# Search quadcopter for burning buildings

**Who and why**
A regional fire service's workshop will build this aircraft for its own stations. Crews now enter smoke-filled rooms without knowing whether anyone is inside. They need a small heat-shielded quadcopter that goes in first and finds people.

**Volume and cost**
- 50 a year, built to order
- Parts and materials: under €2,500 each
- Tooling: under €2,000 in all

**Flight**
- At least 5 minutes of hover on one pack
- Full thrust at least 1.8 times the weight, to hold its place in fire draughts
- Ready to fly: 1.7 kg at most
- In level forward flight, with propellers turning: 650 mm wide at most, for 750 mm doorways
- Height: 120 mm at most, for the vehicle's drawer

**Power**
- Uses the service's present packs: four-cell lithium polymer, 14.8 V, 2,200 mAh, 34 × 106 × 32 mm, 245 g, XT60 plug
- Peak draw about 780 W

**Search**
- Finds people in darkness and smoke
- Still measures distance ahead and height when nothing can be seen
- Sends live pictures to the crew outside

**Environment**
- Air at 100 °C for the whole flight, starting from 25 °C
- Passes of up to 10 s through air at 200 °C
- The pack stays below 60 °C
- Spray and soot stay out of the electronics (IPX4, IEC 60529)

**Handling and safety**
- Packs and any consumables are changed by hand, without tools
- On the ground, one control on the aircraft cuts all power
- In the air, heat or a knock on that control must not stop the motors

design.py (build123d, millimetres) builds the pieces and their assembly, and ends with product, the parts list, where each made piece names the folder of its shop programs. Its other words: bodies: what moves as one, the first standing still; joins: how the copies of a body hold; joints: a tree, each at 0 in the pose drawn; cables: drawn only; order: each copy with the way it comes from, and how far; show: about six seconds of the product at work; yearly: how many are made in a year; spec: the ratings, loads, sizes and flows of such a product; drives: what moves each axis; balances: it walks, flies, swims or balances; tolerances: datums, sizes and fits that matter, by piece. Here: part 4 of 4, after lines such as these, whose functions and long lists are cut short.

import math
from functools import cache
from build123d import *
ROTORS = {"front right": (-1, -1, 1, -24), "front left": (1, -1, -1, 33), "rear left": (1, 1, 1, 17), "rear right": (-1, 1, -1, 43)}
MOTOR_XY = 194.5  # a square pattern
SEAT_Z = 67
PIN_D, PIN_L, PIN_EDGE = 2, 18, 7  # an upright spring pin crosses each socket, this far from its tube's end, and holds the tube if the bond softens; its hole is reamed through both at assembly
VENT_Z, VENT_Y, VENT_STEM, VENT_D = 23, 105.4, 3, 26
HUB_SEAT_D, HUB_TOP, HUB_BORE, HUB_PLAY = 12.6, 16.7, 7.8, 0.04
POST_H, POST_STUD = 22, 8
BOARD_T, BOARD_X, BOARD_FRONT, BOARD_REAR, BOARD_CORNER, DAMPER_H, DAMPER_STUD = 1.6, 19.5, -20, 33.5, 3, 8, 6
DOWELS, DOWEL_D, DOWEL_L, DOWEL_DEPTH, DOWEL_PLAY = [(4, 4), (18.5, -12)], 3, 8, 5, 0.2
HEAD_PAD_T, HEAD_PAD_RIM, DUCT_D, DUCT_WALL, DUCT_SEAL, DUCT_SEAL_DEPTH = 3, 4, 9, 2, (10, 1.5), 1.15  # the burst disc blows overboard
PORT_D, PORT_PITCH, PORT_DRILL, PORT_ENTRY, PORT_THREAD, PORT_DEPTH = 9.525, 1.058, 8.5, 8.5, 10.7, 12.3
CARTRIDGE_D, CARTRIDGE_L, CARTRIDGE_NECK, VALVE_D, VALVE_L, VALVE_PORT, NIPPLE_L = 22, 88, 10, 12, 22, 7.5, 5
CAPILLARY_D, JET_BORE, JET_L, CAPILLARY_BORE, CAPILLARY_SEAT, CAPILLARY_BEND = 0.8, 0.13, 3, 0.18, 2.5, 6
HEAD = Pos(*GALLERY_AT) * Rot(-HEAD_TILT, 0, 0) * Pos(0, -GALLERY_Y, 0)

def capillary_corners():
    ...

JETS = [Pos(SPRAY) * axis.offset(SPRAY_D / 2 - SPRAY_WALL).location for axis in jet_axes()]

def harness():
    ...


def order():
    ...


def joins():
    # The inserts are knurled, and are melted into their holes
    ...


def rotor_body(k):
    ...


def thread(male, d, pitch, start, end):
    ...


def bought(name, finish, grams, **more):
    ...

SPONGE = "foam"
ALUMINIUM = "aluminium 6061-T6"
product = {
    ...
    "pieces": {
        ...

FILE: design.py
        "Battery strap": bought("hook-and-loop battery strap 16 mm", "black rubber", 3, material="fabric"),
        "Controller tie": bought("cable tie 2.5 x 100", "white plastic", 0.2, material="PA6", flexible=True),
        "Damper": bought("rubber damper M3, female and male, 7 x 8", "#3060c0 rubber", 0.8, material="rubber",
                         threads=[thread(False, 3, 0.5, 0, 4.5), thread(True, 3, 0.5, DAMPER_H, DAMPER_H + DAMPER_STUD)]),
        "Standoff": bought("aluminium standoff M3 x 22, male and female", "aluminium", 1.3, material=ALUMINIUM,
                           threads=[thread(True, 3, 0.5, 0, -POST_STUD), thread(False, 3, 0.5, POST_H, POST_H - 7)]),
        "Gas cartridge": bought("CO2 cartridge 16 g, 3/8-24 UNF", "zinc steel", 58, material="steel", threads=[thread(True, PORT_D, PORT_PITCH, 0, CARTRIDGE_NECK)]),
        "Cartridge seal": bought("cartridge seal ring 5 x 8.7 x 4.8", "black rubber", 0.2, material="rubber EPDM"),
        # The cartridge holds 57 bar at 20 C and 165 at its limit of 50 C; the disc opens near 60 C, below what the valve bears, into the duct through the wall
        "Burst disc": bought("burst disc plug M5, 207 bar", "brass", 2, material="brass C360", threads=[thread(True, 5, 0.8, 0, -NIPPLE_L)]),
        "Solenoid valve": bought("miniature solenoid valve M5 with a 10 micron inlet strainer, normally shut, 250 bar, 14.8 V 2 W", "stainless steel", 18,
                                 threads=[thread(True, 5, 0.8, 0, -NIPPLE_L), thread(False, 5, 0.8, VALVE_L, VALVE_L - VALVE_PORT)]),
        "Jet": bought(f"stainless capillary tube 1/32 inch x {JET_BORE} bore, cut to {JET_L}", "stainless steel", 0.012, material="stainless steel 316"),
        "Capillary": bought(f"soft stainless capillary tube 1/32 inch x {CAPILLARY_BORE} bore, cut to 58", "stainless steel", 0.22, material="stainless steel 316", flexible=True),
        "Vent valve": bought(f"silicone umbrella valve {VENT_D} mm", "black rubber", 0.6, material="silicone"),
        "Duct seal": {"bought": f"ORING {DUCT_SEAL[0]}x{DUCT_SEAL[1]}"},
        "Breather": bought("adhesive ePTFE membrane vent 10 mm", "white plastic", 0.05, material="fabric"),
        "Static port": bought("stainless capillary tube 1.5 x 1 x 12", "stainless steel", 0.1, material="stainless steel 304"),
        "Cradle liner": bought("silicone foam tape 2 thick, 14 x 10", "black rubber", 0.1, material=SPONGE),
        "Screw sleeve": bought("compression limiter M3, 4.2 x 3", "stainless steel", 0.14, material="stainless steel 304"),
        "Grommet": bought("slit silicone three-wire sealing grommet for a 7 mm hole", "black rubber", 0.15, material="silicone"),
        "Panel seal": bought("silicone foam sealing tape 3 x 2", "black rubber", 0.5, material=SPONGE),
        "Seam tape": bought("silicone foam sealing tape 3 x 2", "black rubber", 0.4, material=SPONGE),
        "Eye window": bought("fused silica window 10 x 1", "#1c201a plastic", 0.2, material="glass"),
        "Thermal window": bought("flat silicon infrared window 10.5 x 1, coated for 8 to 14 microns", "brass", 0.2, material="glass"),
        "Arm pin": bought(f"coiled spring pin ISO 8750 {PIN_D} x {PIN_L}, stainless", "stainless steel", 0.3, material="stainless spring steel 301"),
        "Insert M3": {"bought": "INSERT M3x4"},
        "Insert M2": {"bought": "INSERT M2x3"},
        "Head dowel": {"bought": f"ISO2338 {DOWEL_D}x{DOWEL_L}"},
        "Cover screw": bought("knurled thumb screw DIN 464 M3 x 12", "stainless steel", 3.8, material="stainless steel 303", threads=[thread(True, 3, 0.5, 0, -12)]),
        # Other screws without a lock nut take thread locker, and the gas fittings a hydraulic thread sealant, which also sets their angle
        "Motor screw": {"bought": "ISO4762 M3x8", "finish": "stainless steel"},
        "Motor washer": {"bought": "ISO7089 M3"},
        "Spring washer": {"bought": "DIN137 M3"},
        "Sealing washer": {"bought": "NYLON M3"},
        "Stack screw": {"bought": "ISO7380 M3x10"},
        "Deck screw": {"bought": "ISO7380 M3x6"},
        "Head screw": {"bought": "ISO4762 M3x25", "finish": "stainless steel"},
        "Computer screw": {"bought": "ISO7380 M2.5x10"},
        "Panel screw": {"bought": "ISO4762 M2x6", "finish": "stainless steel"},
        "Radar screw": {"bought": "ISO4762 M2x4", "finish": "stainless steel"},
        "Camera screw": {"bought": "TAPPING 2.2x6.5"},
        "Cradle screw": {"bought": "TAPPING 2.2x6.5"},
        "Switch board screw": {"bought": "ISO7380 M3x10"},
        "Switch board nut": {"bought": "ISO4032 M3"},
        "Stack nut": {"bought": "ISO10511 M3"},
        "Computer nut": {"bought": "ISO10511 M2.5"},
    },
    "bodies": {"airframe": ["Tub-1"], **{f"{name} rotor": rotor_body(k) for k, name in enumerate(ROTORS, 1)}},
    "joins": joins(),
    "joints": [{"name": name, "type": "hinge", "on": "airframe", "moves": f"{name} rotor", "at": [sx * MOTOR_XY, sy * MOTOR_XY, SEAT_Z + HUB_TOP / 2], "axis": [0, 0, 1]}
               for name, (sx, sy, *_) in ROTORS.items()],
    # Direct drives, 0.12 N m at 14 A: the hover takes 0.049 N m at 8,400 rpm; full thrust 0.10 N m at 12,200 rpm, for 7.8 N a rotor and 2.1 times the weight
    # In air at 100 C the same power turns them at 13,200 rpm, with 0.09 N m
    "drives": [{"joint": name, "by": [f"Stator-{k}", f"Rotor magnets-{k}"], "rated": 0.08, "peak": 0.12, "speed": 13200 * 6, "brake": False} for k, name in enumerate(ROTORS, 1)],
    "balances": True,
    # Rail 14.8 V, 18 A in hover and 53 A at peak, where the flight controller caps the throttle by the speed controllers' telemetry: battery with its protection, XT60, switch board, 14 AWG pair with bullet plugs, power board
    #   the arming button on the tail turns the switch board's two MOSFETs on (0.7 milliohm, 2 W at peak): on the ground, released or with its lead broken, it cuts drives and all else
    #   from take-off to landing the flight controller bridges the button by the blue hold wire, so that heat or a knock can't cut the supply in the air; the radio's cut ends the hold
    #   four speed controllers, 13 A each: 18 AWG pairs from the board, three 18 AWG phases in thin PTFE with an MR30 plug to each motor, a throttle lead from the flight controller
    #   behind a 3 A fuse: the 5 V regulator, and the solenoid valve, 0.14 A, which the board's MOSFET pulses (2.7 g of gas a second at 20 C, for 6 seconds in all; 8 g a second at 50 C)
    # Rail 5 V, 2.4 A of the regulator's 5 A: flight controller and receiver by the seven-way link; computer, fan and video link by the feed lead
    # Rail 3.3 V, 0.55 A: stereo camera (two leads), thermal camera and front radar from the computer; height radar from the flight controller
    # Three probes reach the flight controller through the power board; the speed controllers, the computer and the thermal camera report their own temperatures; the radio's cut stops all four controllers
    # Height comes from the downward radar, and from the barometer, whose white silicone tube leads to the static port in the right wall, so that it feels neither the gas pulses nor the vent
    # The motors have no brakes or encoders: the controllers sense the rotor from the winding's voltage, and let it coast, since braking would unscrew a propeller
    "cables": harness(),
    "order": order(),
    "tolerances": {"together": [[sockets, "Arm tube"] for sockets in ("Tub", *[f"{name.capitalize()} mount" for name in ROTORS])]},
    "show": [{"move": {name: sense * turns[sense < 0] * 360 for name, (_, _, sense, _) in ROTORS.items()}, "seconds": 1.5, "steady": True}
             for turns in ((1, 1), (5, 5), (11, 8), (14, 14))],
    "spec": {"grams": 1380,
             "volts": 14.8, "watts": 780,
             "flows": [{"of": "carbon dioxide", "bar": 57, "in": list((HEAD * Pos(0, PORT_DEPTH, 0)).position), "bore": bore, "out": list(mouth)}
                       for bore, mouth in ((CAPILLARY_BORE, capillary_corners()[-1] + (0, 0.5, 0)), (JET_BORE, (JETS[0] * Pos(0, 0, JET_L - 0.5)).position))],
             "loads": [{"on": f"Motor base-{k}", "newtons": 8.7, "way": [0, 0, 1]} for k in range(1, 5)] + [{"in": name, "bar": 207} for name in ("Piercing head-1", "Spray tube-1")]},
}
